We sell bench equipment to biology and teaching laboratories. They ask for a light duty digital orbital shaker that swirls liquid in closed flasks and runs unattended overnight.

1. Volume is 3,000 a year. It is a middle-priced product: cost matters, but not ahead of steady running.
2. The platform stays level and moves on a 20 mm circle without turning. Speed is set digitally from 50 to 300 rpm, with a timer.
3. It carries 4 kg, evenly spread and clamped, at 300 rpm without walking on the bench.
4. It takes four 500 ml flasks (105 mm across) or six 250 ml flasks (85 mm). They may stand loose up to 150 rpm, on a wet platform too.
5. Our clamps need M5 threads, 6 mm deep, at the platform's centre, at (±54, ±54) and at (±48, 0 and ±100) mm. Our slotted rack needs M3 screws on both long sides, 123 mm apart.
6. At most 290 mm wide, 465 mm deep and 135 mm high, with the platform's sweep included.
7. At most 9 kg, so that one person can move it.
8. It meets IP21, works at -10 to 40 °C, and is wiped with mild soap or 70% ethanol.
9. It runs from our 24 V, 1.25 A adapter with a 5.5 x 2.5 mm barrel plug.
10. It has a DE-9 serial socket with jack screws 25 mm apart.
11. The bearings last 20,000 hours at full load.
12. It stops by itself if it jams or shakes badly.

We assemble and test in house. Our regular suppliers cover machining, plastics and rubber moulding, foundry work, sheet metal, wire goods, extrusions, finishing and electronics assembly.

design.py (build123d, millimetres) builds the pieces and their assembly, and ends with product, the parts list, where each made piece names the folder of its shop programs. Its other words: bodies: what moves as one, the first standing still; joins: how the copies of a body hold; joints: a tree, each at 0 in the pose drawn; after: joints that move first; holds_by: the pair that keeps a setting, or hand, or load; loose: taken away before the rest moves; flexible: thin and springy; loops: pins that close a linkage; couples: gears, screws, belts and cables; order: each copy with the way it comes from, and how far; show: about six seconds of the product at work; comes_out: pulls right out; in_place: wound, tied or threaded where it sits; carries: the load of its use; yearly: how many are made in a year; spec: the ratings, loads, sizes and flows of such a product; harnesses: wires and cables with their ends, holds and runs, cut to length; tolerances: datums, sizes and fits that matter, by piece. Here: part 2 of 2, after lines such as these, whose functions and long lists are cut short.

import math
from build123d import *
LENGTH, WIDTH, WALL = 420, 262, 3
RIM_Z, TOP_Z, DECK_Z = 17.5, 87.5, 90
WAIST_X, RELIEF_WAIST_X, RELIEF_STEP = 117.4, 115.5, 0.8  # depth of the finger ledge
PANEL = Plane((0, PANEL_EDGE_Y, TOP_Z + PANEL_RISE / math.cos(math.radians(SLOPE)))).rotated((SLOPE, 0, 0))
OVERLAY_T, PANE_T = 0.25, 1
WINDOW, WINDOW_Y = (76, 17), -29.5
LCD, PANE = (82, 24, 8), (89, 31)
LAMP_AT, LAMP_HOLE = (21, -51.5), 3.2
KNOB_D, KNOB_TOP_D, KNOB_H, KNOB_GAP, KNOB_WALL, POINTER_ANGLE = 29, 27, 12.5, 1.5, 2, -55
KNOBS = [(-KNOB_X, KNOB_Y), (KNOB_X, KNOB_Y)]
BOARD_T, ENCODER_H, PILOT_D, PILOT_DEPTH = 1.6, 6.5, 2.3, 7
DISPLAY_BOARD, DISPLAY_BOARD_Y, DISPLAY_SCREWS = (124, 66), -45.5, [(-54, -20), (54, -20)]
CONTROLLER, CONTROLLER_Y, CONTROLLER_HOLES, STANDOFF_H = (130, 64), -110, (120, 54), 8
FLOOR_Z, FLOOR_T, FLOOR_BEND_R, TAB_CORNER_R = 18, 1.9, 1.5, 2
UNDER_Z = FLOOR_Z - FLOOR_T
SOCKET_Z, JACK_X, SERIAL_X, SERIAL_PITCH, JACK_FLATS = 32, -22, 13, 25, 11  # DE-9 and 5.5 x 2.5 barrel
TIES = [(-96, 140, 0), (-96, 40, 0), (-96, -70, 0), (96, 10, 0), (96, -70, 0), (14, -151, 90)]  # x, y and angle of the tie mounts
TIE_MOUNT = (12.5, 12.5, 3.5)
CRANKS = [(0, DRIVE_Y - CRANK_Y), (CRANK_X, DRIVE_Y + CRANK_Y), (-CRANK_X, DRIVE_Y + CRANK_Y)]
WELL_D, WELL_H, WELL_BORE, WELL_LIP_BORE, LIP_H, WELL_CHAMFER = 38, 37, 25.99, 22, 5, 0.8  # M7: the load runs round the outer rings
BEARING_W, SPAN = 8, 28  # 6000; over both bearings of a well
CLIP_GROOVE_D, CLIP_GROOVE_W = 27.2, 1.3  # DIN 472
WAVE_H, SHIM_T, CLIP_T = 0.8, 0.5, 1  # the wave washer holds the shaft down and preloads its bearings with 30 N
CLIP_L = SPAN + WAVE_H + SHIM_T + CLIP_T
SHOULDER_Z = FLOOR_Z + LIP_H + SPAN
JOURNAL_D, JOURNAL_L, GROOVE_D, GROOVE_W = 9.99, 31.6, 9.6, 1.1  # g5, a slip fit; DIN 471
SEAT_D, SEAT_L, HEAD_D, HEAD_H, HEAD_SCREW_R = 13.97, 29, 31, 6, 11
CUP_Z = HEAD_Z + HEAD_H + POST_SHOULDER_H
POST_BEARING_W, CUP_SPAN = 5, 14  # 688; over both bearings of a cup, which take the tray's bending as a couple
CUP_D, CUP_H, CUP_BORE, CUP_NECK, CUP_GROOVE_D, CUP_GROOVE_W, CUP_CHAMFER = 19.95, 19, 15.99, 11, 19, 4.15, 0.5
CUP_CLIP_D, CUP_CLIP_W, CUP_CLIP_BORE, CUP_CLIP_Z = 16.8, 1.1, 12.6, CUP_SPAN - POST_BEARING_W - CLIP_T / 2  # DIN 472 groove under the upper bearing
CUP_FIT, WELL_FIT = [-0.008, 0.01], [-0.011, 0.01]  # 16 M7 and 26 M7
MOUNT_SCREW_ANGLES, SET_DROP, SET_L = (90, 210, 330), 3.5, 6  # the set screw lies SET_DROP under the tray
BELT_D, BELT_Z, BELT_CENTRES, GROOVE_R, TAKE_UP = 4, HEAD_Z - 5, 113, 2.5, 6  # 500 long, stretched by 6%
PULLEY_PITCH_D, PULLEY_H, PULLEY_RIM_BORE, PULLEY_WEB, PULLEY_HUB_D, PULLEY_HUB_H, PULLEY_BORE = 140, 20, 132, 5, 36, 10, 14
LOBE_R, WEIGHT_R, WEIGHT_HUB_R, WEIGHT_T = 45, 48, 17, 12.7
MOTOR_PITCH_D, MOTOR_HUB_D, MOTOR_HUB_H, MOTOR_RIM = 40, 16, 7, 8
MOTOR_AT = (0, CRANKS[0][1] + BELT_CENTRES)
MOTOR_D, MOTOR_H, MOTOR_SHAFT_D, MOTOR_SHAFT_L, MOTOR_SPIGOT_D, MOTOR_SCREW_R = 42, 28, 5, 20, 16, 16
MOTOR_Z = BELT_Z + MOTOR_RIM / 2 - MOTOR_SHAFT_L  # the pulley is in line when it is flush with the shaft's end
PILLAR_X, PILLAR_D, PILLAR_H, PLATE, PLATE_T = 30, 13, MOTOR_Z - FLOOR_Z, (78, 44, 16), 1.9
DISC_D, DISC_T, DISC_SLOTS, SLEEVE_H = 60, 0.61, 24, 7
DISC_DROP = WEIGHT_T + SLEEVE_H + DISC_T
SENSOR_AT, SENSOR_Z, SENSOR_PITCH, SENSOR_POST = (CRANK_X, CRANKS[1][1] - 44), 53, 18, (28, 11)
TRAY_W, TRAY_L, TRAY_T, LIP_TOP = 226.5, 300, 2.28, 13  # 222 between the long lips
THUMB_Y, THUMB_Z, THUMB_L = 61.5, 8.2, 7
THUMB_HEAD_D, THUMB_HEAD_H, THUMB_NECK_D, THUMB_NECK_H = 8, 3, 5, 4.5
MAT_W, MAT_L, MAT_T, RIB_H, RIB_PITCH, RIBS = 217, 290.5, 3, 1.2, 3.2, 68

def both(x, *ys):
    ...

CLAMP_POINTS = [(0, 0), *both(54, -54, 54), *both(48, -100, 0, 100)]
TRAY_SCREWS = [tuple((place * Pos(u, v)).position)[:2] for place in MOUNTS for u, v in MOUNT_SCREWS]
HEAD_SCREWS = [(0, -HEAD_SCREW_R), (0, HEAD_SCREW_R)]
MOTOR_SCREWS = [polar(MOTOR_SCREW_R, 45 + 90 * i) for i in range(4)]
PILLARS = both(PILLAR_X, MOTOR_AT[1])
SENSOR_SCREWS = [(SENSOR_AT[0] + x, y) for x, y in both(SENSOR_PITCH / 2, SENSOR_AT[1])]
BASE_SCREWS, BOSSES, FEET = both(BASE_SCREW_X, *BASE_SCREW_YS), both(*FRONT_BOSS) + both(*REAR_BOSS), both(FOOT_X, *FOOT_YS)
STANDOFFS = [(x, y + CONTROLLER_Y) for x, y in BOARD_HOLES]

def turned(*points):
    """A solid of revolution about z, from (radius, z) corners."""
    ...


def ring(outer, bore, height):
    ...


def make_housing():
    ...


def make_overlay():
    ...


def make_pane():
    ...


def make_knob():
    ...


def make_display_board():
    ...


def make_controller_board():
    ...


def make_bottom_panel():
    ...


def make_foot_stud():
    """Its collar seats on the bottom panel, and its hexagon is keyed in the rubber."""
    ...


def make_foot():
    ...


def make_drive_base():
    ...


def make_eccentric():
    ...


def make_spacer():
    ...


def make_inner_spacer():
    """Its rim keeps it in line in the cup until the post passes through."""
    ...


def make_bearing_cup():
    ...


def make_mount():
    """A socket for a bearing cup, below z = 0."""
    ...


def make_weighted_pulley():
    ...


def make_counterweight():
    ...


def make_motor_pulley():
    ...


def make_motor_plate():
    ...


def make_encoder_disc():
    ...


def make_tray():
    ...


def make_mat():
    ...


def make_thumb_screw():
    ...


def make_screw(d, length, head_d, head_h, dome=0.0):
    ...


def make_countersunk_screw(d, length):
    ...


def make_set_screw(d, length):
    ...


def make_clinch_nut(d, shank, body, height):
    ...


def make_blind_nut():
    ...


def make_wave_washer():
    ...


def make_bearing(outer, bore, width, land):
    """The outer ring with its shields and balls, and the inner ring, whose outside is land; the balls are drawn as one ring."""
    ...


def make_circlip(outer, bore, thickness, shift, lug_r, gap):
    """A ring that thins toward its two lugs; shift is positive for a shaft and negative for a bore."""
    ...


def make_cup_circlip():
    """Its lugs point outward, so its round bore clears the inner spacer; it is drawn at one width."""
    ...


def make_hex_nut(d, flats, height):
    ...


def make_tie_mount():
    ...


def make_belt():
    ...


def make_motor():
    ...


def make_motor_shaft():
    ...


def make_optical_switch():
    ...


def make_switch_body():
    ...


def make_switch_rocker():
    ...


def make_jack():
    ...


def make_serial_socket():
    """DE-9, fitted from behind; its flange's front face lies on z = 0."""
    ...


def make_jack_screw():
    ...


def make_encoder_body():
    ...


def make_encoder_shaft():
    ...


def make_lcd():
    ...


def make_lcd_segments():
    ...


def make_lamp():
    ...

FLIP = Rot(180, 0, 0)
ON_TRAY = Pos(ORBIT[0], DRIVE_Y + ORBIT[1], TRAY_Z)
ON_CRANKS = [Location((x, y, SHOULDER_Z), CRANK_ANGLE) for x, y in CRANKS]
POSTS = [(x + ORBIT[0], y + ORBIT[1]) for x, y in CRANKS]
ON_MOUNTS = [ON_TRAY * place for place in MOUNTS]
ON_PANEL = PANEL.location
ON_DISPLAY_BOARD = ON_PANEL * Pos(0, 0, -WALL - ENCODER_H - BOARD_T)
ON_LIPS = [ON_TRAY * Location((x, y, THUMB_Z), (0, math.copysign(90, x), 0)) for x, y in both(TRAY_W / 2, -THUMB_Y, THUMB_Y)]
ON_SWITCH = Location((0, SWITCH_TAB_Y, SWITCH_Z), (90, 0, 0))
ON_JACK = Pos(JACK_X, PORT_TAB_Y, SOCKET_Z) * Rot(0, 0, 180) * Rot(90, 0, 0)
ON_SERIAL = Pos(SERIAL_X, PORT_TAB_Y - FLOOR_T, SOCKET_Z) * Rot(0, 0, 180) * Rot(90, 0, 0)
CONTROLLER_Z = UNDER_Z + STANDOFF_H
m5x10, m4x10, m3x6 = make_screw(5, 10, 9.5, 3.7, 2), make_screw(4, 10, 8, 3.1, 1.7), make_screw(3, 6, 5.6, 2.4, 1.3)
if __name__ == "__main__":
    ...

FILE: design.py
    m3x8, m4x20, button = make_screw(3, 8, 5.6, 2.4, 1.3), make_screw(4, 20, 7, 4), make_screw(4, 25, 7.6, 2.2, 1.9)
    tapping, sunk, set_screw = make_screw(2.9, 8, 5.5, 2.4, 1), make_countersunk_screw(3, 8), make_set_screw(3, 6)
    nut5, nut3 = make_clinch_nut(5, 6.4, 8.7, 2), make_clinch_nut(3, 4.2, 6.3, 1.5)
    well_outer, well_inner = make_bearing(26, 10, BEARING_W, 15.1)
    post_outer, post_inner = make_bearing(16, 8, POST_BEARING_W, 10.6)
    bore_clip, shaft_clip = make_circlip(CLIP_GROOVE_D, 22.7, 1.2, -0.55, 10.7, 5.3), make_circlip(12.5, GROOVE_D, CLIP_T, 0.35, 6.5, 2.4)
    eccentric, spacer, mount, thumb_screw, knob = make_eccentric(), make_spacer(), make_mount(), make_thumb_screw(), make_knob()
    foot, stud, standoff, insert, washer = make_foot(), make_foot_stud(), ring(4.2, 3, STANDOFF_H), turned((2.5, -8), (3, -8), (3, 0), (2.5, 0)), ring(10, 5.3, 1)
    weight, cup, inner_spacer, blind_nut, wave_washer = make_counterweight(), make_bearing_cup(), make_inner_spacer(), make_blind_nut(), make_wave_washer()
    encoder, encoder_shaft, encoder_nut, jack_screw = make_encoder_body(), make_encoder_shaft(), make_hex_nut(7, 10, 2), make_jack_screw()
    assembly = Compound(children=[
        Pos(0, 0, UNDER_Z) * make_bottom_panel(),  # Bottom panel-1
        *[Pos(x, y, FLOOR_Z) * nut5 for x, y in FEET],  # Foot nut
        *[Pos(x, y, UNDER_Z) * foot for x, y in FEET],  # Foot
        *[Pos(x, y, UNDER_Z) * stud for x, y in FEET],  # Foot stud
        *[Pos(x, y, UNDER_Z) * standoff for x, y in STANDOFFS],  # Standoff
        *[Location((x, y, FLOOR_Z), angle) * make_tie_mount() for x, y, angle in TIES],  # Tie mount
        Pos(0, CONTROLLER_Y, CONTROLLER_Z) * make_controller_board(),  # Controller board-1
        *[Pos(x, y, CONTROLLER_Z + BOARD_T) * m3x6 for x, y in STANDOFFS],  # Board screw
        ON_SWITCH * make_switch_body(),  # Power switch-1
        ON_SWITCH * Location((0, 0, 1), (0, 10, 0)) * make_switch_rocker(),  # Rocker-1
        ON_JACK * make_jack(),  # DC jack-1
        ON_JACK * Pos(0, 0, -FLOOR_T - 4.3) * make_hex_nut(12, 14, 4.3),  # Jack nut-1
        ON_SERIAL * make_serial_socket(),  # Serial socket-1
        *[ON_SERIAL * Pos(x, y, FLOOR_T) * jack_screw for x, y in both(SERIAL_PITCH / 2, 0)],  # Jack screw
        Pos(0, 0, FLOOR_Z) * make_drive_base(),  # Drive base-1
        *[Pos(x, y, UNDER_Z) * FLIP * m5x10 for x, y in BASE_SCREWS],  # Base screw
        *[place * Pos(0, 0, z) * well_outer for z in (-SPAN, -BEARING_W) for place in ON_CRANKS],  # Well bearing outer
        *[place * Pos(0, 0, z) * well_inner for z in (-SPAN, -BEARING_W) for place in ON_CRANKS],  # Well bearing inner
        *[place * Pos(0, 0, BEARING_W - SPAN) * spacer for place in ON_CRANKS],  # Spacer
        *[place * bore_clip for place in ON_CRANKS],  # Bore circlip
        *[place * eccentric for place in ON_CRANKS],  # Eccentric
        *[place * Pos(0, 0, -SPAN - WAVE_H) * wave_washer for place in ON_CRANKS],  # Wave washer
        *[place * Pos(0, 0, CLIP_T - CLIP_L) * ring(16, 10, SHIM_T) for place in ON_CRANKS],  # Shim
        *[place * Pos(0, 0, -CLIP_L) * shaft_clip for place in ON_CRANKS],  # Shaft circlip
        ON_CRANKS[0] * Pos(0, 0, SEAT_L) * make_weighted_pulley(),  # Weighted pulley-1
        *[ON_CRANKS[0] * Pos(x, y, SEAT_L - PULLEY_HUB_H) * FLIP * make_screw(4, 16, 7, 4) for x, y in HEAD_SCREWS],  # Pulley screw
        *[place * Pos(0, 0, SEAT_L - WEIGHT_T) * weight for place in ON_CRANKS[1:]],  # Counterweight
        *[ON_CRANKS[2] * Pos(x, y, SEAT_L - WEIGHT_T) * FLIP * m4x20 for x, y in HEAD_SCREWS],  # Weight screw
        *[ON_CRANKS[1] * Pos(x, y, SEAT_L - WEIGHT_T - SLEEVE_H) * ring(7, 4.3, SLEEVE_H) for x, y in HEAD_SCREWS],  # Disc sleeve
        ON_CRANKS[1] * Pos(0, 0, SEAT_L - DISC_DROP) * make_encoder_disc(),  # Encoder disc-1
        *[ON_CRANKS[1] * Pos(x, y, SEAT_L - DISC_DROP) * FLIP * button for x, y in HEAD_SCREWS],  # Disc screw
        Pos(*SENSOR_AT, SENSOR_Z) * make_optical_switch(),  # Optical switch-1
        *[Pos(x, y, SENSOR_Z + 3) * m3x8 for x, y in SENSOR_SCREWS],  # Sensor screw
        Pos(*MOTOR_AT, MOTOR_Z) * make_motor(),  # Motor-1
        Pos(*MOTOR_AT, MOTOR_Z) * make_motor_shaft(),  # Motor shaft-1
        Pos(*MOTOR_AT, MOTOR_Z) * make_motor_plate(),  # Motor plate-1
        *[Pos(*MOTOR_AT, MOTOR_Z) * Pos(x, y, PLATE_T) * m3x6 for x, y in MOTOR_SCREWS],  # Motor screw
        *[Pos(x, y, MOTOR_Z + PLATE_T) * ring(9, 4.3, 0.8) for x, y in PILLARS],  # Plate washer
        *[Pos(x, y, MOTOR_Z + PLATE_T + 0.8) * m4x10 for x, y in PILLARS],  # Plate screw
        Pos(*MOTOR_AT, BELT_Z) * make_motor_pulley(),  # Motor pulley-1
        Pos(*MOTOR_AT, BELT_Z) * Location((0, -8, -(MOTOR_RIM + MOTOR_HUB_H) / 2), (90, 0, 0)) * set_screw,  # Pulley set screw-1
        Pos(*CRANKS[0], BELT_Z) * make_belt(),  # Belt-1
        Pos(0, 0, 0) * make_housing(),  # Housing-1
        *[Pos(x, y, FLOOR_Z) * FLIP * insert for x, y in BOSSES],  # Insert
        *[Pos(x, y, UNDER_Z) * FLIP * m5x10 for x, y in BOSSES],  # Housing screw
        ON_PANEL * Pos(0, WINDOW_Y, -PANE_T) * make_pane(),  # Pane-1
        ON_PANEL * make_overlay(),  # Overlay-1
        ON_DISPLAY_BOARD * make_display_board(),  # Display board-1
        *[ON_DISPLAY_BOARD * Pos(x, y) * FLIP * tapping for x, y in DISPLAY_SCREWS],  # Display screw
        ON_DISPLAY_BOARD * Pos(0, WINDOW_Y, BOARD_T) * make_lcd(),  # LCD-1
        ON_DISPLAY_BOARD * Pos(0, WINDOW_Y, BOARD_T + LCD[2]) * make_lcd_segments(),  # LCD segments-1
        ON_PANEL * Pos(*LAMP_AT, -4.5) * make_lamp(),  # Run lamp-1
        *[ON_PANEL * Pos(x, y, -WALL) * encoder for x, y in KNOBS],  # Encoder
        *[ON_PANEL * Location((x, y, -WALL), POINTER_ANGLE) * encoder_shaft for x, y in KNOBS],  # Encoder shaft
        *[ON_PANEL * Pos(x, y) * encoder_nut for x, y in KNOBS],  # Encoder nut
        *[ON_PANEL * Location((x, y, KNOB_GAP), POINTER_ANGLE) * knob for x, y in KNOBS],  # Knob
        *[Pos(x, y, CUP_Z + z) * post_inner for z in (0, CUP_SPAN - POST_BEARING_W) for x, y in POSTS],  # Post bearing inner
        *[Pos(x, y, CUP_Z + z) * post_outer for z in (0, CUP_SPAN - POST_BEARING_W) for x, y in POSTS],  # Post bearing outer
        *[Pos(x, y, CUP_Z + POST_BEARING_W) * inner_spacer for x, y in POSTS],  # Inner spacer
        *[Pos(x, y, CUP_Z) * cup for x, y in POSTS],  # Bearing cup
        *[Pos(x, y, CUP_Z + CUP_CLIP_Z - CLIP_T / 2) * make_cup_circlip() for x, y in POSTS],  # Cup circlip
        *[Pos(x, y, CUP_Z + CUP_SPAN) * washer for x, y in POSTS],  # Post washer
        *[Pos(x, y, CUP_Z + CUP_SPAN + 1) * make_screw(5, 8, 9.5, 2.75, 2.3) for x, y in POSTS],  # Post screw
        *[place * mount for place in ON_MOUNTS],  # Mount
        *[place * Location((0, -CUP_GROOVE_D / 2 - SET_L, -SET_DROP), (90, 0, 0)) * make_set_screw(4, SET_L) for place in ON_MOUNTS],  # Mount set screw
        ON_TRAY * make_tray(),  # Tray-1
        *[ON_TRAY * Pos(x, y) * FLIP * blind_nut for x, y in CLAMP_POINTS],  # Clamp nut
        *[place * Pos(0, 0, -TRAY_T) * FLIP * nut3 for place in ON_LIPS],  # Lip nut
        *[ON_TRAY * Pos(x, y, TRAY_T - 0.04) * sunk for x, y in TRAY_SCREWS],  # Tray screw
        ON_TRAY * Pos(0, 0, TRAY_T) * make_mat(),  # Mat-1
        *[place * thumb_screw for place in ON_LIPS],  # Thumb screw
    ])


def copies(name, count, first=1):
    return [f"{name}-{i}" for i in range(first, first + count)]


def pairs(name, others, how, first=1):
    return [[f"{name}-{i}", other, how] for i, other in enumerate(others, first)]


def made(folder, material, finish, **more):
    return {"folder": folder, "material": material, "finish": finish, **more}


def unit(name, material, finish, grams, *threads):
    return {"bought": name, "material": material, "finish": finish, "grams": grams, "threads": list(threads)}


def thread(male, d, pitch, z0, z1, at=(0, 0)):
    return {"male": male, "d": d, "pitch": pitch, "from": [*at, z0], "to": [*at, z1]}


def put(names, way, travel):
    return {"put": names, "from": list(way), "travel": travel}


def point(place, *at):
    return [round(v, 3) for v in (place * Pos(*at)).position]


def socket(ref):
    return {"board": "Controller board-1", "ref": ref}


def tie(i):
    x, y, angle = TIES[i - 1]
    return {"tie": f"Tie mount-{i}", "at": [x, y, FLOOR_Z + TIE_MOUNT[2] + 2.6], "along": point(Rot(0, 0, angle), *REAR)}


def terminals(on, by, out, place, pins):
    pins = {pin: point(place, *at) for pin, at in pins.items()}
    return {"on": on, "by": by, "at": [sum(axis) / len(pins) for axis in zip(*pins.values())], "out": out, "pins": pins}


ABOVE, BELOW, FRONT, REAR = (0, 0, 1), (0, 0, -1), (0, -1, 0), (0, 1, 0)
OUTWARD, INWARD = tuple(PANEL.z_dir), tuple(-PANEL.z_dir)
MOTOR = "brushless motor 24 V 20 W, 1500 rpm, Hall sensors, 42 x 28, shaft 5 mm"
ENCODER = "rotary encoder 11 mm, 20 detents, 20 pulses, shaft 15, push switch"
SWITCH = "rectangular rocker switch 31 x 14, cut-out 28.5 x 10.5, 1-pole, 6 A"
DISPLAY = "segment LCD module 82 x 24, negative, I2C driver, white backlight, 5 V 0.2 W"
JACK = "panel DC jack 5.5 x 2.5 with M12 nut, three tags, 24 V 5 A"
THUMB_JOINTS = [f"thumb screw {i}" for i in (1, 2, 3, 4)]
BACKED_OFF = 6 * 360
LOCKED = {"Pulley screw": ["Eccentric-1"] * 2, "Disc screw": ["Eccentric-2"] * 2, "Weight screw": ["Eccentric-3"] * 2,
          "Post screw": copies("Eccentric", 3), "Tray screw": sorted(copies("Mount", 3) * 3), "Pulley set screw": ["Motor pulley-1"],
          "Motor screw": ["Motor-1"] * 4, "Plate screw": ["Drive base-1"] * 2, "Sensor screw": ["Drive base-1"] * 2,
          "Base screw": ["Drive base-1"] * 4, "Board screw": copies("Standoff", 4)}
MOTOR_LEADS = [("PHASE_U", "AWG22 yellow", 1), ("PHASE_V", "AWG22 red", 1), ("PHASE_W", "AWG22 black", 1), ("GND", "AWG26 black", 0.03),
               ("+5V", "AWG26 red", 0.03), ("HALL_A", "AWG26 blue", 0.01), ("HALL_B", "AWG26 green", 0.01), ("HALL_C", "AWG26 white", 0.01)]
SENSOR_LEADS = [("EMITTER", "AWG26 red", 0.02), ("GND", "AWG26 black", 0.02), ("TACH", "AWG26 white", 0.01)]
DISPLAY_LEADS = [("+5V", "AWG26 red", 0.1), ("GND", "AWG26 black", 0.1), ("SDA", "AWG26 blue", 0.01), ("SCL", "AWG26 yellow", 0.01), ("PANEL", "AWG26 white", 0.01)]


def straight(leads, start, end):
    return [[net, f"{start}.{i}", f"{end}.{i}", size, amps] for i, (net, size, amps) in enumerate(leads, 1)]


HARNESSES = [
    {"name": "Inlet loom", "after": "Jack screw-2",
     "ends": {"jack": terminals("DC jack-1", "solder", FRONT, ON_JACK, {"1": (0, 0, -18.5), "2": (0, -4, -18.5)}),
              "port": terminals("Serial socket-1", "solder", FRONT, ON_SERIAL, {"2": (2.77, 1.42, -9), "3": (0, 1.42, -9), "5": (-5.54, 1.42, -9)}),
              "switch": terminals("Power switch-1", "spade 4.8", REAR, ON_SWITCH, {"1": (-10, 0, -17), "2": (0, 0, -17)}),
              "supply": socket("J1"), "serial": socket("J5")},
     "holds": {"rear": {"at": [-58, 168, 26], "along": (-1, 0, 0)}, "t1": tie(1), "t2": tie(2), "t3": tie(3), "front": {"at": [-88, -100, 28], "along": FRONT}},
     "runs": [["jack", 47, "rear"], ["port", 90, "rear"], {"via": ["rear", 55, "t1", 102, "t2", 112, "t3", 34, "front"], "cover": "ties"},
              ["front", 45, "serial"], ["front", 52, "supply"], ["front", 135, [-75, -150, 26], [-25, -152, 28], "switch"]],
     "wires": [["+24V", "jack.1", "switch.1", "AWG22 red", 1.25], ["VIN", "switch.2", "supply.1", "AWG22 orange", 1.25],
               ["GND", "jack.2", "supply.2", "AWG22 black", 1.25], ["TX232", "serial.1", "port.2", "AWG26 yellow", 0.01],
               ["RX232", "serial.2", "port.3", "AWG26 green", 0.01], ["GND", "serial.3", "port.5", "AWG26 black", 0.01]]},
    {"name": "Drive loom", "after": "Jack screw-2",
     "ends": {"motor": {"on": "Motor-1", "by": "lead", "at": [0, MOTOR_AT[1] - MOTOR_D / 2, MOTOR_Z - MOTOR_H + 6], "out": FRONT, "row": (1, 0, 0), "pitch": 1.6},
              "sensor": {"on": "Optical switch-1", "by": "lead", "at": [SENSOR_AT[0], SENSOR_AT[1] - 4, SENSOR_Z + 6], "out": FRONT, "row": (1, 0, 0), "pitch": 1.5},
              "bridge": socket("J2"), "speed": socket("J3")},
     "holds": {"t4": tie(4), "t5": tie(5)},
     "runs": [{"via": ["motor", 120, [45, 32, 31], "t4"], "cover": "sleeve"}, ["sensor", 88, [75, 50, 42], "t4"], {"via": ["t4", 82, "t5"], "cover": "ties"},
              ["t5", 75, "bridge"], ["t5", 115, [80, -130, 40], "speed"]],
     "wires": straight(MOTOR_LEADS, "bridge", "motor") + straight(SENSOR_LEADS, "speed", "sensor")},
    {"name": "Display lead", "after": "Jack screw-2",
     "ends": {"controller": socket("J4"), "display": {"board": "Display board-1", "ref": "J1"}},
     "holds": {"t6": tie(6)},
     "runs": [{"via": ["controller", 75, "t6", 148, [70, -149, 24], [80, -164, 24], [62, -170, 24], "display"], "cover": "sleeve"}],  # slack to lift the housing clear
     "wires": straight(DISPLAY_LEADS, "controller", "display")},
]
ACTS = [
    {"act": "lift", "mate": "bench", "grip": "Housing-1", "at": [RELIEF_WAIST_X, 0, RIM_Z], "by": ["suction"],
     "curve": [[0, 0], [2, 99], [5, 79], [100, 79]], "source": "worked"},
    {"act": "push the supply's plug in", "mate": "barrel plug 5.5 x 2.5", "grip": "DC jack-1", "at": point(ON_JACK, 0, 0, 2), "hold": "Housing-1",
     "by": ["the jack's contact spring"], "curve": [[0, 0], [3, 10], [5, 6], [9.5, 6], [10, 20]], "source": "worked"},
    {"act": "back a thumb screw off", "joint": THUMB_JOINTS[0], "from": 0, "to": BACKED_OFF, "grip": "Thumb screw-1",
     "at": point(ON_LIPS[0], 0, 0, THUMB_NECK_H + THUMB_HEAD_H / 2), "hold": "Tray-1", "by": [["Thumb screw-1", "Tray-1"], ["Thumb screw-1", "Lip nut-1"]],
     "curve": [[0, 80], [15, 3], [BACKED_OFF, 2]], "source": "worked"},
    {"act": "take the mat off", "joint": "mat", "from": 0, "to": 30, "grip": "Mat-1", "at": point(ON_TRAY, MAT_W / 2 - 1, 1 - MAT_L / 2, TRAY_T), "hold": "Tray-1",
     "by": ["its weight"], "curve": [[0, 2], [30, 2]], "source": "worked"},
    {"act": "stand a flask on the mat", "mate": "500 ml flask", "grip": "Mat-1", "at": point(ON_TRAY, 0, 0, TRAY_T + MAT_T), "by": ["its weight"],
     "curve": [[0, -5], [49.5, -5], [50, 0]], "source": "worked"},
    {"act": "switch on", "joint": "power", "from": 0, "to": 20, "grip": "Rocker-1", "at": point(ON_SWITCH, -10, 0, 5.8), "hold": "Housing-1",
     "by": ["the bought switch's toggle spring"], "curve": [[0, 2], [7, 5], [10, 0], [15, -3], [19, -2], [20, 6]], "source": "worked"},
    {"act": "knob detent", "joint": "speed.turn", "from": 0, "to": 18, "grip": "Knob-2", "at": point(ON_PANEL, *KNOBS[1], KNOB_GAP + KNOB_H / 2), "hold": "Housing-1",
     "by": ["the bought encoder's detent spring", "grease"], "curve": [[0, 3], [4.5, 12], [9, 3], [13.5, -6], [18, 3]], "source": "worked"},
    {"act": "key press", "joint": "speed.slide", "from": 0, "to": 0.5, "grip": "Knob-2", "at": point(ON_PANEL, *KNOBS[1], KNOB_GAP + KNOB_H), "hold": "Housing-1",
     "by": ["the bought encoder's dome"], "curve": [[0, 0], [0.3, 5], [0.4, 3], [0.5, 6]], "source": "worked"},
    {"act": "push the idle tray round", "joint": "crank 1", "from": 0, "to": 360, "grip": "Tray-1", "at": point(ON_TRAY, 0, -TRAY_L / 2, THUMB_Z), "hold": "Housing-1",
     "by": ["grease", "the motor's cogging"], "curve": [[0, 3], [20, 2], [360, 2]], "source": "worked"},
]

product = {
    "name": "Light duty digital orbital shaker",
    "yearly": 3000,
    "pieces": {
        "Housing": made("housing", "PC-ABS", "#eeeff7 plastic"),
        "Overlay": made("overlay", "PET", "#f6f7fc plastic"),
        "Pane": made("pane", "PC", "clear"),
        "Knob": made("knob", "ABS", "#c4c4ce plastic"),
        "Tray": made("tray", "aluminium 5052-H32", "aluminium"),
        "Mat": made("mat", "rubber NBR", "black rubber"),
        "Thumb screw": made("thumb_screw", "stainless steel 304", "stainless steel", threads=[thread(True, 3, 0.5, -THUMB_L, -0.5)]),
        "Foot": made("foot", "rubber NBR", "black rubber"),
        "Bottom panel": made("bottom_panel", "steel DC01", "black paint"),
        "Drive base": made("drive_base", "cast iron", "dark grey paint"),
        "Eccentric": made("eccentric", "steel C45", "blackened steel"),
        "Spacer": made("spacer", "aluminium 6061-T6", "aluminium"),
        "Inner spacer": made("inner_spacer", "stainless steel 303", "stainless steel"),
        "Bearing cup": made("bearing_cup", "stainless steel 303", "stainless steel"),
        "Mount": made("mount", "aluminium 6061-T6", "aluminium"),
        "Weighted pulley": made("weighted_pulley", "cast iron", "dark grey paint"),
        "Counterweight": made("counterweight", "mild steel S235", "zinc steel"),
        "Motor pulley": made("motor_pulley", "aluminium 6061-T6", "aluminium"),
        "Motor plate": made("motor_plate", "steel DC01", "zinc steel"),
        "Encoder disc": made("encoder_disc", "stainless steel 304", "stainless steel"),
        "Controller board": made("controller_board", "FR4", "green"),
        "Display board": made("display_board", "FR4", "green"),
        "Motor": unit(MOTOR, "steel and copper", "black paint", 200, *[thread(False, 3, 0.5, 0, -6, at) for at in MOTOR_SCREWS]),
        "Motor shaft": unit(MOTOR, "steel", "steel", 6),
        "Belt": unit("endless round belt, cord 4 x 500", "rubber PU", "green rubber", 7.5),
        "Optical switch": unit("slotted optical switch 5 V, with leads", "PC", "black plastic", 3),
        "Power switch": unit(SWITCH, "pa66", "black plastic", 4),
        "Rocker": unit(SWITCH, "pa66", "black plastic", 1),
        "DC jack": unit(JACK, "pa6 and brass", "black plastic", 2.6, thread(True, 12, 1, -14, 0)),
        "Jack nut": unit(JACK, "brass", "nickel", 2, thread(False, 12, 1, 0, 4.3)),
        "Serial socket": unit("D-sub socket DE-9, solder cups, 4-40 nuts", "steel and PBT", "nickel", 7,
                              *[thread(False, 2.84, 0.635, 0, -3, at) for at in both(SERIAL_PITCH / 2, 0)]),
        "Jack screw": unit("D-sub jack screw 4-40 x 6", "brass", "nickel", 0.7, thread(True, 2.84, 0.635, 0, -6)),
        "LCD": unit(DISPLAY, "glass", "black", 22),
        "LCD segments": unit(DISPLAY, "polariser film", "white", 0.01),
        "Run lamp": unit("LED 3 mm green, 20 mA", "epoxy", "#22e030 plastic", 0.1),
        "Encoder": unit(ENCODER, "zinc steel", "zinc steel", 4.5, thread(True, 7, 0.75, 0.5, 5)),
        "Encoder shaft": unit(ENCODER, "aluminium", "aluminium", 1.1),
        "Encoder nut": unit("thin panel nut M7x0.75, hexagon 10, 2 thick, brass", "brass", "nickel", 0.9, thread(False, 7, 0.75, 0, 2)),
        "Tie mount": unit("self-adhesive cable tie mount 12.5 x 12.5", "pa66", "white plastic", 0.3),
        "Foot stud": unit("moulding-in stud M5 x 8, collar 10, hexagon head 13", "steel", "zinc steel", 4.7, thread(True, 5, 0.8, 0, 8)),
        "Clamp nut": unit("self-clinching blind nut M5, closed end, for a 6.4 hole", "stainless steel", "stainless steel", 1.8, thread(False, 5, 0.8, -1.4, 6.2)),
        "Disc sleeve": unit("aluminium round spacer M4 x 7, plain, outside 7", "aluminium", "aluminium", 0.45),
        "Wave washer": {**unit("wave spring washer 10 x 16 x 0.2, for 10 mm shaft, 30 N", "spring steel", "bright steel", 0.19), "flexible": True},
        "Shim": unit("shim ring 10 x 16 x 0.5, steel, DIN 988", "steel", "bright steel", 0.48),
        "Bore circlip": unit("bore circlip DIN 472 26 x 1.2, groove 27.2 x 1.3", "spring steel", "blackened steel", 1.6),
        "Cup circlip": unit("bore circlip with inverted lugs JV 16 x 1, groove 16.8 x 1.1", "spring steel", "blackened steel", 0.6),
        "Shaft circlip": unit("shaft circlip DIN 471 10 x 1, groove 9.6 x 1.1", "spring steel", "blackened steel", 0.4),
        **{name: {"bought": size} for size, names in {
            "BEARING 6000": ["Well bearing outer", "Well bearing inner"],
            "BEARING 688": ["Post bearing outer", "Post bearing inner"],
            "CLINCH M5": ["Foot nut"],
            "CLINCH M3": ["Lip nut"],
            "STANDOFF M3x8": ["Standoff"],
            "INSERT M5x8": ["Insert"],
            "ISO7045 M5x10": ["Base screw", "Housing screw"],
            "ISO7045 M4x10": ["Plate screw"],
            "ISO7089 M4": ["Plate washer"],
            "ISO7045 M3x6": ["Board screw", "Motor screw"],
            "ISO7045 M3x8": ["Sensor screw"],
            "ISO4762 M4x16": ["Pulley screw"],
            "ISO4762 M4x20": ["Weight screw"],
            "ISO7380 M4x25": ["Disc screw"],
            "ISO7380 M5x8": ["Post screw"],
            "ISO7089 M5": ["Post washer"],
            "ISO4026 M3x6": ["Pulley set screw"],
            "ISO4026 M4x6": ["Mount set screw"],
            "ISO10642 M3x8": ["Tray screw"],
            "TAPPING 2.9x8": ["Display screw"],
        }.items() for name in names},
    },
    "bodies": {
        "frame": [],
        "rotor": ["Motor shaft-1", "Motor pulley-1", "Pulley set screw-1"],
        **{f"crank {i}": [f"{name}-{i}" for name in ("Eccentric", "Wave washer", "Shim", "Shaft circlip", "Inner spacer", "Post washer", "Post screw")]
           + [f"{name} bearing inner-{n}" for name in ("Well", "Post") for n in (i, i + 3)] + load
           for i, load in ((1, ["Weighted pulley-1", *copies("Pulley screw", 2)]),
                           (2, ["Counterweight-1", *copies("Disc sleeve", 2), "Encoder disc-1", *copies("Disc screw", 2)]),
                           (3, ["Counterweight-2", *copies("Weight screw", 2)]))},
        "tray": ["Tray-1", *copies("Mount", 3), *copies("Mount set screw", 3), *copies("Bearing cup", 3), *copies("Post bearing outer", 6),
                 *copies("Cup circlip", 3), *copies("Tray screw", 9), *copies("Clamp nut", 11), *copies("Lip nut", 4)],
        "mat": ["Mat-1"],
        **{name: [f"Thumb screw-{i}"] for i, name in enumerate(THUMB_JOINTS, 1)},
        "time knob": ["Knob-1", "Encoder shaft-1"],
        "speed knob": ["Knob-2", "Encoder shaft-2"],
        "rocker": ["Rocker-1"],
    },
    "joins": [
        # Nuts and standoffs are self-clinching: the sheet flows into an undercut of the shank
        *pairs("Foot nut", ["Bottom panel-1"] * 4, "press"),
        *pairs("Standoff", ["Bottom panel-1"] * 4, "press"),
        *pairs("Clamp nut", ["Tray-1"] * 11, "press"),
        *pairs("Lip nut", ["Tray-1"] * 4, "press"),
        *pairs("Foot", copies("Foot stud", 4), "overmould"),
        *pairs("Well bearing outer", ["Drive base-1"] * 6, "press"),
        *pairs("Post bearing outer", copies("Bearing cup", 3) * 2, "press"),
        *pairs("Bore circlip", ["Drive base-1"] * 3, "snap"),
        *pairs("Cup circlip", copies("Bearing cup", 3), "snap"),
        *pairs("Shaft circlip", copies("Eccentric", 3), "snap"),
        *pairs("Insert", ["Housing-1"] * 4, "press"),  # knurled and set with heat
        *pairs("Knob", copies("Encoder shaft", 2), "press"),
        *[[name, "Display board-1", "solder"] for name in ("LCD-1", "Run lamp-1", *copies("Encoder", 2))],
        *pairs("Tie mount", ["Bottom panel-1"] * len(TIES), "glue"),
        *[join for screw, holders in LOCKED.items() for join in pairs(screw, holders, "glue")],  # medium thread locker
        ["Run lamp-1", "Housing-1", "glue"],  # clear silicone shuts its hole against drips
        ["Pane-1", "Housing-1", "glue"],
        *[["Overlay-1", under, "glue"] for under in ("Housing-1", "Pane-1")],
        ["Power switch-1", "Bottom panel-1", "snap"],
    ],
    "joints": [
        {"name": "motor", "type": "hinge", "on": "frame", "moves": "rotor", "at": [*MOTOR_AT, MOTOR_Z], "axis": ABOVE},
        *[{"name": f"crank {i}", "type": "hinge", "on": "frame", "moves": f"crank {i}", "at": [*at, SHOULDER_Z], "axis": ABOVE} for i, at in enumerate(CRANKS, 1)],
        {"name": "tray", "type": "hinge", "on": "crank 1", "moves": "tray", "at": [*POSTS[0], CUP_Z], "axis": ABOVE},
        *[{"name": name, "type": "screw", "on": "tray", "moves": name, "at": point(place, 0, 0, 0), "axis": list(Plane(place).z_dir), "pitch": 0.5,
           "range": [0, 2 * BACKED_OFF], "comes_out": True} for name, place in zip(THUMB_JOINTS, ON_LIPS)],
        # The thumb screws' tips overhang the mat's edges; once they are backed off, it lifts straight out
        {"name": "mat", "type": "slide", "on": "tray", "moves": "mat", "at": point(ON_TRAY, 0, 0, TRAY_T), "axis": ABOVE, "range": [0, 30], "loose": True,
         "after": {name: BACKED_OFF for name in THUMB_JOINTS}},
        *[{"name": name, "type": "turn-slide", "on": "frame", "moves": f"{name} knob", "at": point(ON_PANEL, *at, 0), "axis": INWARD,
           "range": {"slide": [0, 0.5]}, "holds_by": [f"Encoder-{i}", f"Encoder shaft-{i}"]}
          for i, name, at in zip((1, 2), ("time", "speed"), KNOBS)],
        {"name": "power", "type": "hinge", "on": "frame", "moves": "rocker", "at": point(ON_SWITCH, 0, 0, 1), "axis": BELOW, "range": [0, 20],
         "holds_by": ["Power switch-1", "Rocker-1"]},
    ],
    "loops": [{"between": ["tray", f"crank {i + 1}"], "at": [*POSTS[i], CUP_Z], "axis": ABOVE} for i in (1, 2)],
    "couples": [{"follows": "crank 1", "drive": "motor", "between": ["Weighted pulley-1", "Motor pulley-1"], "belt": "Belt-1"}],
    "order": [
        {"group": "front crank", "steps": [{"put": ["Eccentric-1"]}, put(["Weighted pulley-1"], BELOW, 60), put(copies("Pulley screw", 2), BELOW, 50)]},
        {"group": "sensing crank", "steps": [
            {"put": ["Eccentric-2"]}, put(["Counterweight-1"], BELOW, 65), put(copies("Disc sleeve", 2), BELOW, 55),
            put(["Encoder disc-1"], BELOW, 50), put(copies("Disc screw", 2), BELOW, 70)]},
        {"group": "idle crank", "steps": [{"put": ["Eccentric-3"]}, put(["Counterweight-2"], BELOW, 65), put(copies("Weight screw", 2), BELOW, 70)]},
        *[{"group": f"cup {i}", "steps": [
            {"put": [f"Bearing cup-{i}"]}, put([f"Post bearing outer-{i + 3}", f"Post bearing inner-{i + 3}"], BELOW, 20), put([f"Cup circlip-{i}"], BELOW, 15),
            put([f"Inner spacer-{i}"], BELOW, 15), put([f"Post bearing outer-{i}", f"Post bearing inner-{i}"], BELOW, 10)]} for i in (1, 2, 3)],
        {"group": "motor", "steps": [
            {"put": ["Motor-1", "Motor shaft-1"]}, put(["Motor plate-1"], ABOVE, 25), put(copies("Motor screw", 4), ABOVE, 25),
            put(["Motor pulley-1"], ABOVE, 25), put(["Pulley set screw-1"], FRONT, 25)]},
        {"group": "drive", "steps": [
            {"put": ["Drive base-1"]},
            put(copies("Well bearing outer", 3) + copies("Well bearing inner", 3), ABOVE, 50),
            put(copies("Spacer", 3), ABOVE, 50),
            put(copies("Well bearing outer", 3, 4) + copies("Well bearing inner", 3, 4), ABOVE, 30),
            put(copies("Bore circlip", 3), ABOVE, 20),
            put(["@motor"], ABOVE, 60), put(copies("Plate washer", 2), ABOVE, 30), put(copies("Plate screw", 2), ABOVE, 40),
            put(["@front crank"], ABOVE, 65), put(["@sensing crank"], ABOVE, 65), put(["@idle crank"], ABOVE, 65),
            put(copies("Wave washer", 3), BELOW, 15), put(copies("Shim", 3), BELOW, 15), put(copies("Shaft circlip", 3), BELOW, 15),
            *[put([f"@cup {i}"], ABOVE, 20) for i in (1, 2, 3)], put(copies("Post washer", 3), ABOVE, 10), put(copies("Post screw", 3), ABOVE, 15),
            {"put": ["Optical switch-1"], "path": [[0, -10, 0], [0, 0, 40]]}, put(copies("Sensor screw", 2), ABOVE, 30),
            {"put": ["Belt-1"], "in_place": "wound"}]},  # endless, stretched over both rims
        {"group": "display", "steps": [
            {"put": ["Display board-1"]},
            put(["LCD-1", "LCD segments-1"], OUTWARD, 15), put(["Run lamp-1"], OUTWARD, 15),
            put(copies("Encoder", 2) + copies("Encoder shaft", 2), OUTWARD, 15)]},
        {"group": "cover", "steps": [
            {"put": ["Housing-1"]}, put(copies("Insert", 4), BELOW, 15),
            put(["Pane-1"], OUTWARD, 10), put(["Overlay-1"], OUTWARD, 10),
            put(["@display"], INWARD, 100), put(copies("Encoder nut", 2), OUTWARD, 20), put(copies("Display screw", 2), INWARD, 70),
            put(copies("Knob", 2), OUTWARD, 20)]},
        # Each foot leaves the mould with its stud in it, and is screwed in as one piece
        *[{"group": f"foot {i}", "steps": [{"put": [f"Foot stud-{i}"]}, put([f"Foot-{i}"], BELOW, 20)]} for i in (1, 2, 3, 4)],
        {"group": "tray", "steps": [
            {"put": ["Tray-1"]}, put(copies("Clamp nut", 11), BELOW, 15),
            put(["Lip nut-1", "Lip nut-3"], (1, 0, 0), 10), put(["Lip nut-2", "Lip nut-4"], (-1, 0, 0), 10),
            put(copies("Mount", 3), BELOW, 15), put(copies("Tray screw", 9), ABOVE, 20)]},
        {"put": ["Bottom panel-1"]},
        put(copies("Foot nut", 4), ABOVE, 10), put(copies("Standoff", 4), BELOW, 15), put(copies("Tie mount", len(TIES)), ABOVE, 10),
        put(["Controller board-1"], ABOVE, 40), put(copies("Board screw", 4), ABOVE, 20),
        put(["@drive"], ABOVE, 40), put(copies("Base screw", 4), BELOW, 15),
        put(["Power switch-1", "Rocker-1"], FRONT, 30),
        put(["DC jack-1"], REAR, 25), put(["Jack nut-1"], FRONT, 25),
        put(["Serial socket-1"], FRONT, 15), put(copies("Jack screw", 2), REAR, 15),
        put(["@cover"], ABOVE, 100), put(copies("Housing screw", 4), BELOW, 15),
        *[put([f"@foot {i}"], BELOW, 15) for i in (1, 2, 3, 4)],
        put(["@tray"], ABOVE, 20), put(["Mount set screw-1"], FRONT, 70), put(copies("Mount set screw", 2, 2), REAR, 70),
        put(["Mat-1"], ABOVE, 20),
        put(["Thumb screw-1", "Thumb screw-3"], (-1, 0, 0), 15), put(["Thumb screw-2", "Thumb screw-4"], (1, 0, 0), 15),
    ],
    "harnesses": HARNESSES,
    "tolerances": {"Bearing cup": {"features": [{"at": [CUP_BORE / 2, 0, z], "size": CUP_FIT} for z in (POST_BEARING_W / 2, CUP_SPAN - POST_BEARING_W / 2)]},
                   "Drive base": {"features": [{"at": [x + WELL_BORE / 2, y, LIP_H + SPAN / 2], "size": WELL_FIT} for x, y in CRANKS]}},
    "carries": [{"on": ["Mat-1"], "newtons": 40}],
    "spec": {
        # The 24 V come from a bought mains adapter with its own current limit
        "size": [LENGTH, WIDTH, 119], "grams": 7500, "volts": 24, "watts": 30, "ip": 21, "rpm": 300, "range_c": [-10, 40],
        "wetted": [], "meets": ["water", "ethanol"], "mates": [["Clamp nut-1", "M5"]],
        "work": [{"drive": "motor", "by": "motor", "out": "crank 1", "travel": 360 * MOTOR_PITCH_D / PULLEY_PITCH_D, "newtons": 250, "rated": 127}],
        "loads": [{"on": "Tray-1", "newtons": 40, "way": FRONT, "at": point(ON_TRAY, 0, 0, TRAY_T)}],  # 4 kg on the orbit at 300 rpm
        "acts": ACTS,
    },
    "show": [
        {"move": {"power": 20}, "seconds": 0.4},
        {"light": True, "seconds": 0.3},
        {"move": {"time.turn": 90, "speed.turn": 270}, "seconds": 1},
        {"move": {"speed.slide": 0.5}, "seconds": 0.2},
        {"move": {"speed.slide": 0}, "seconds": 0.2},
        {"move": {"motor": 5040}, "seconds": 4, "steady": True},
    ],
}
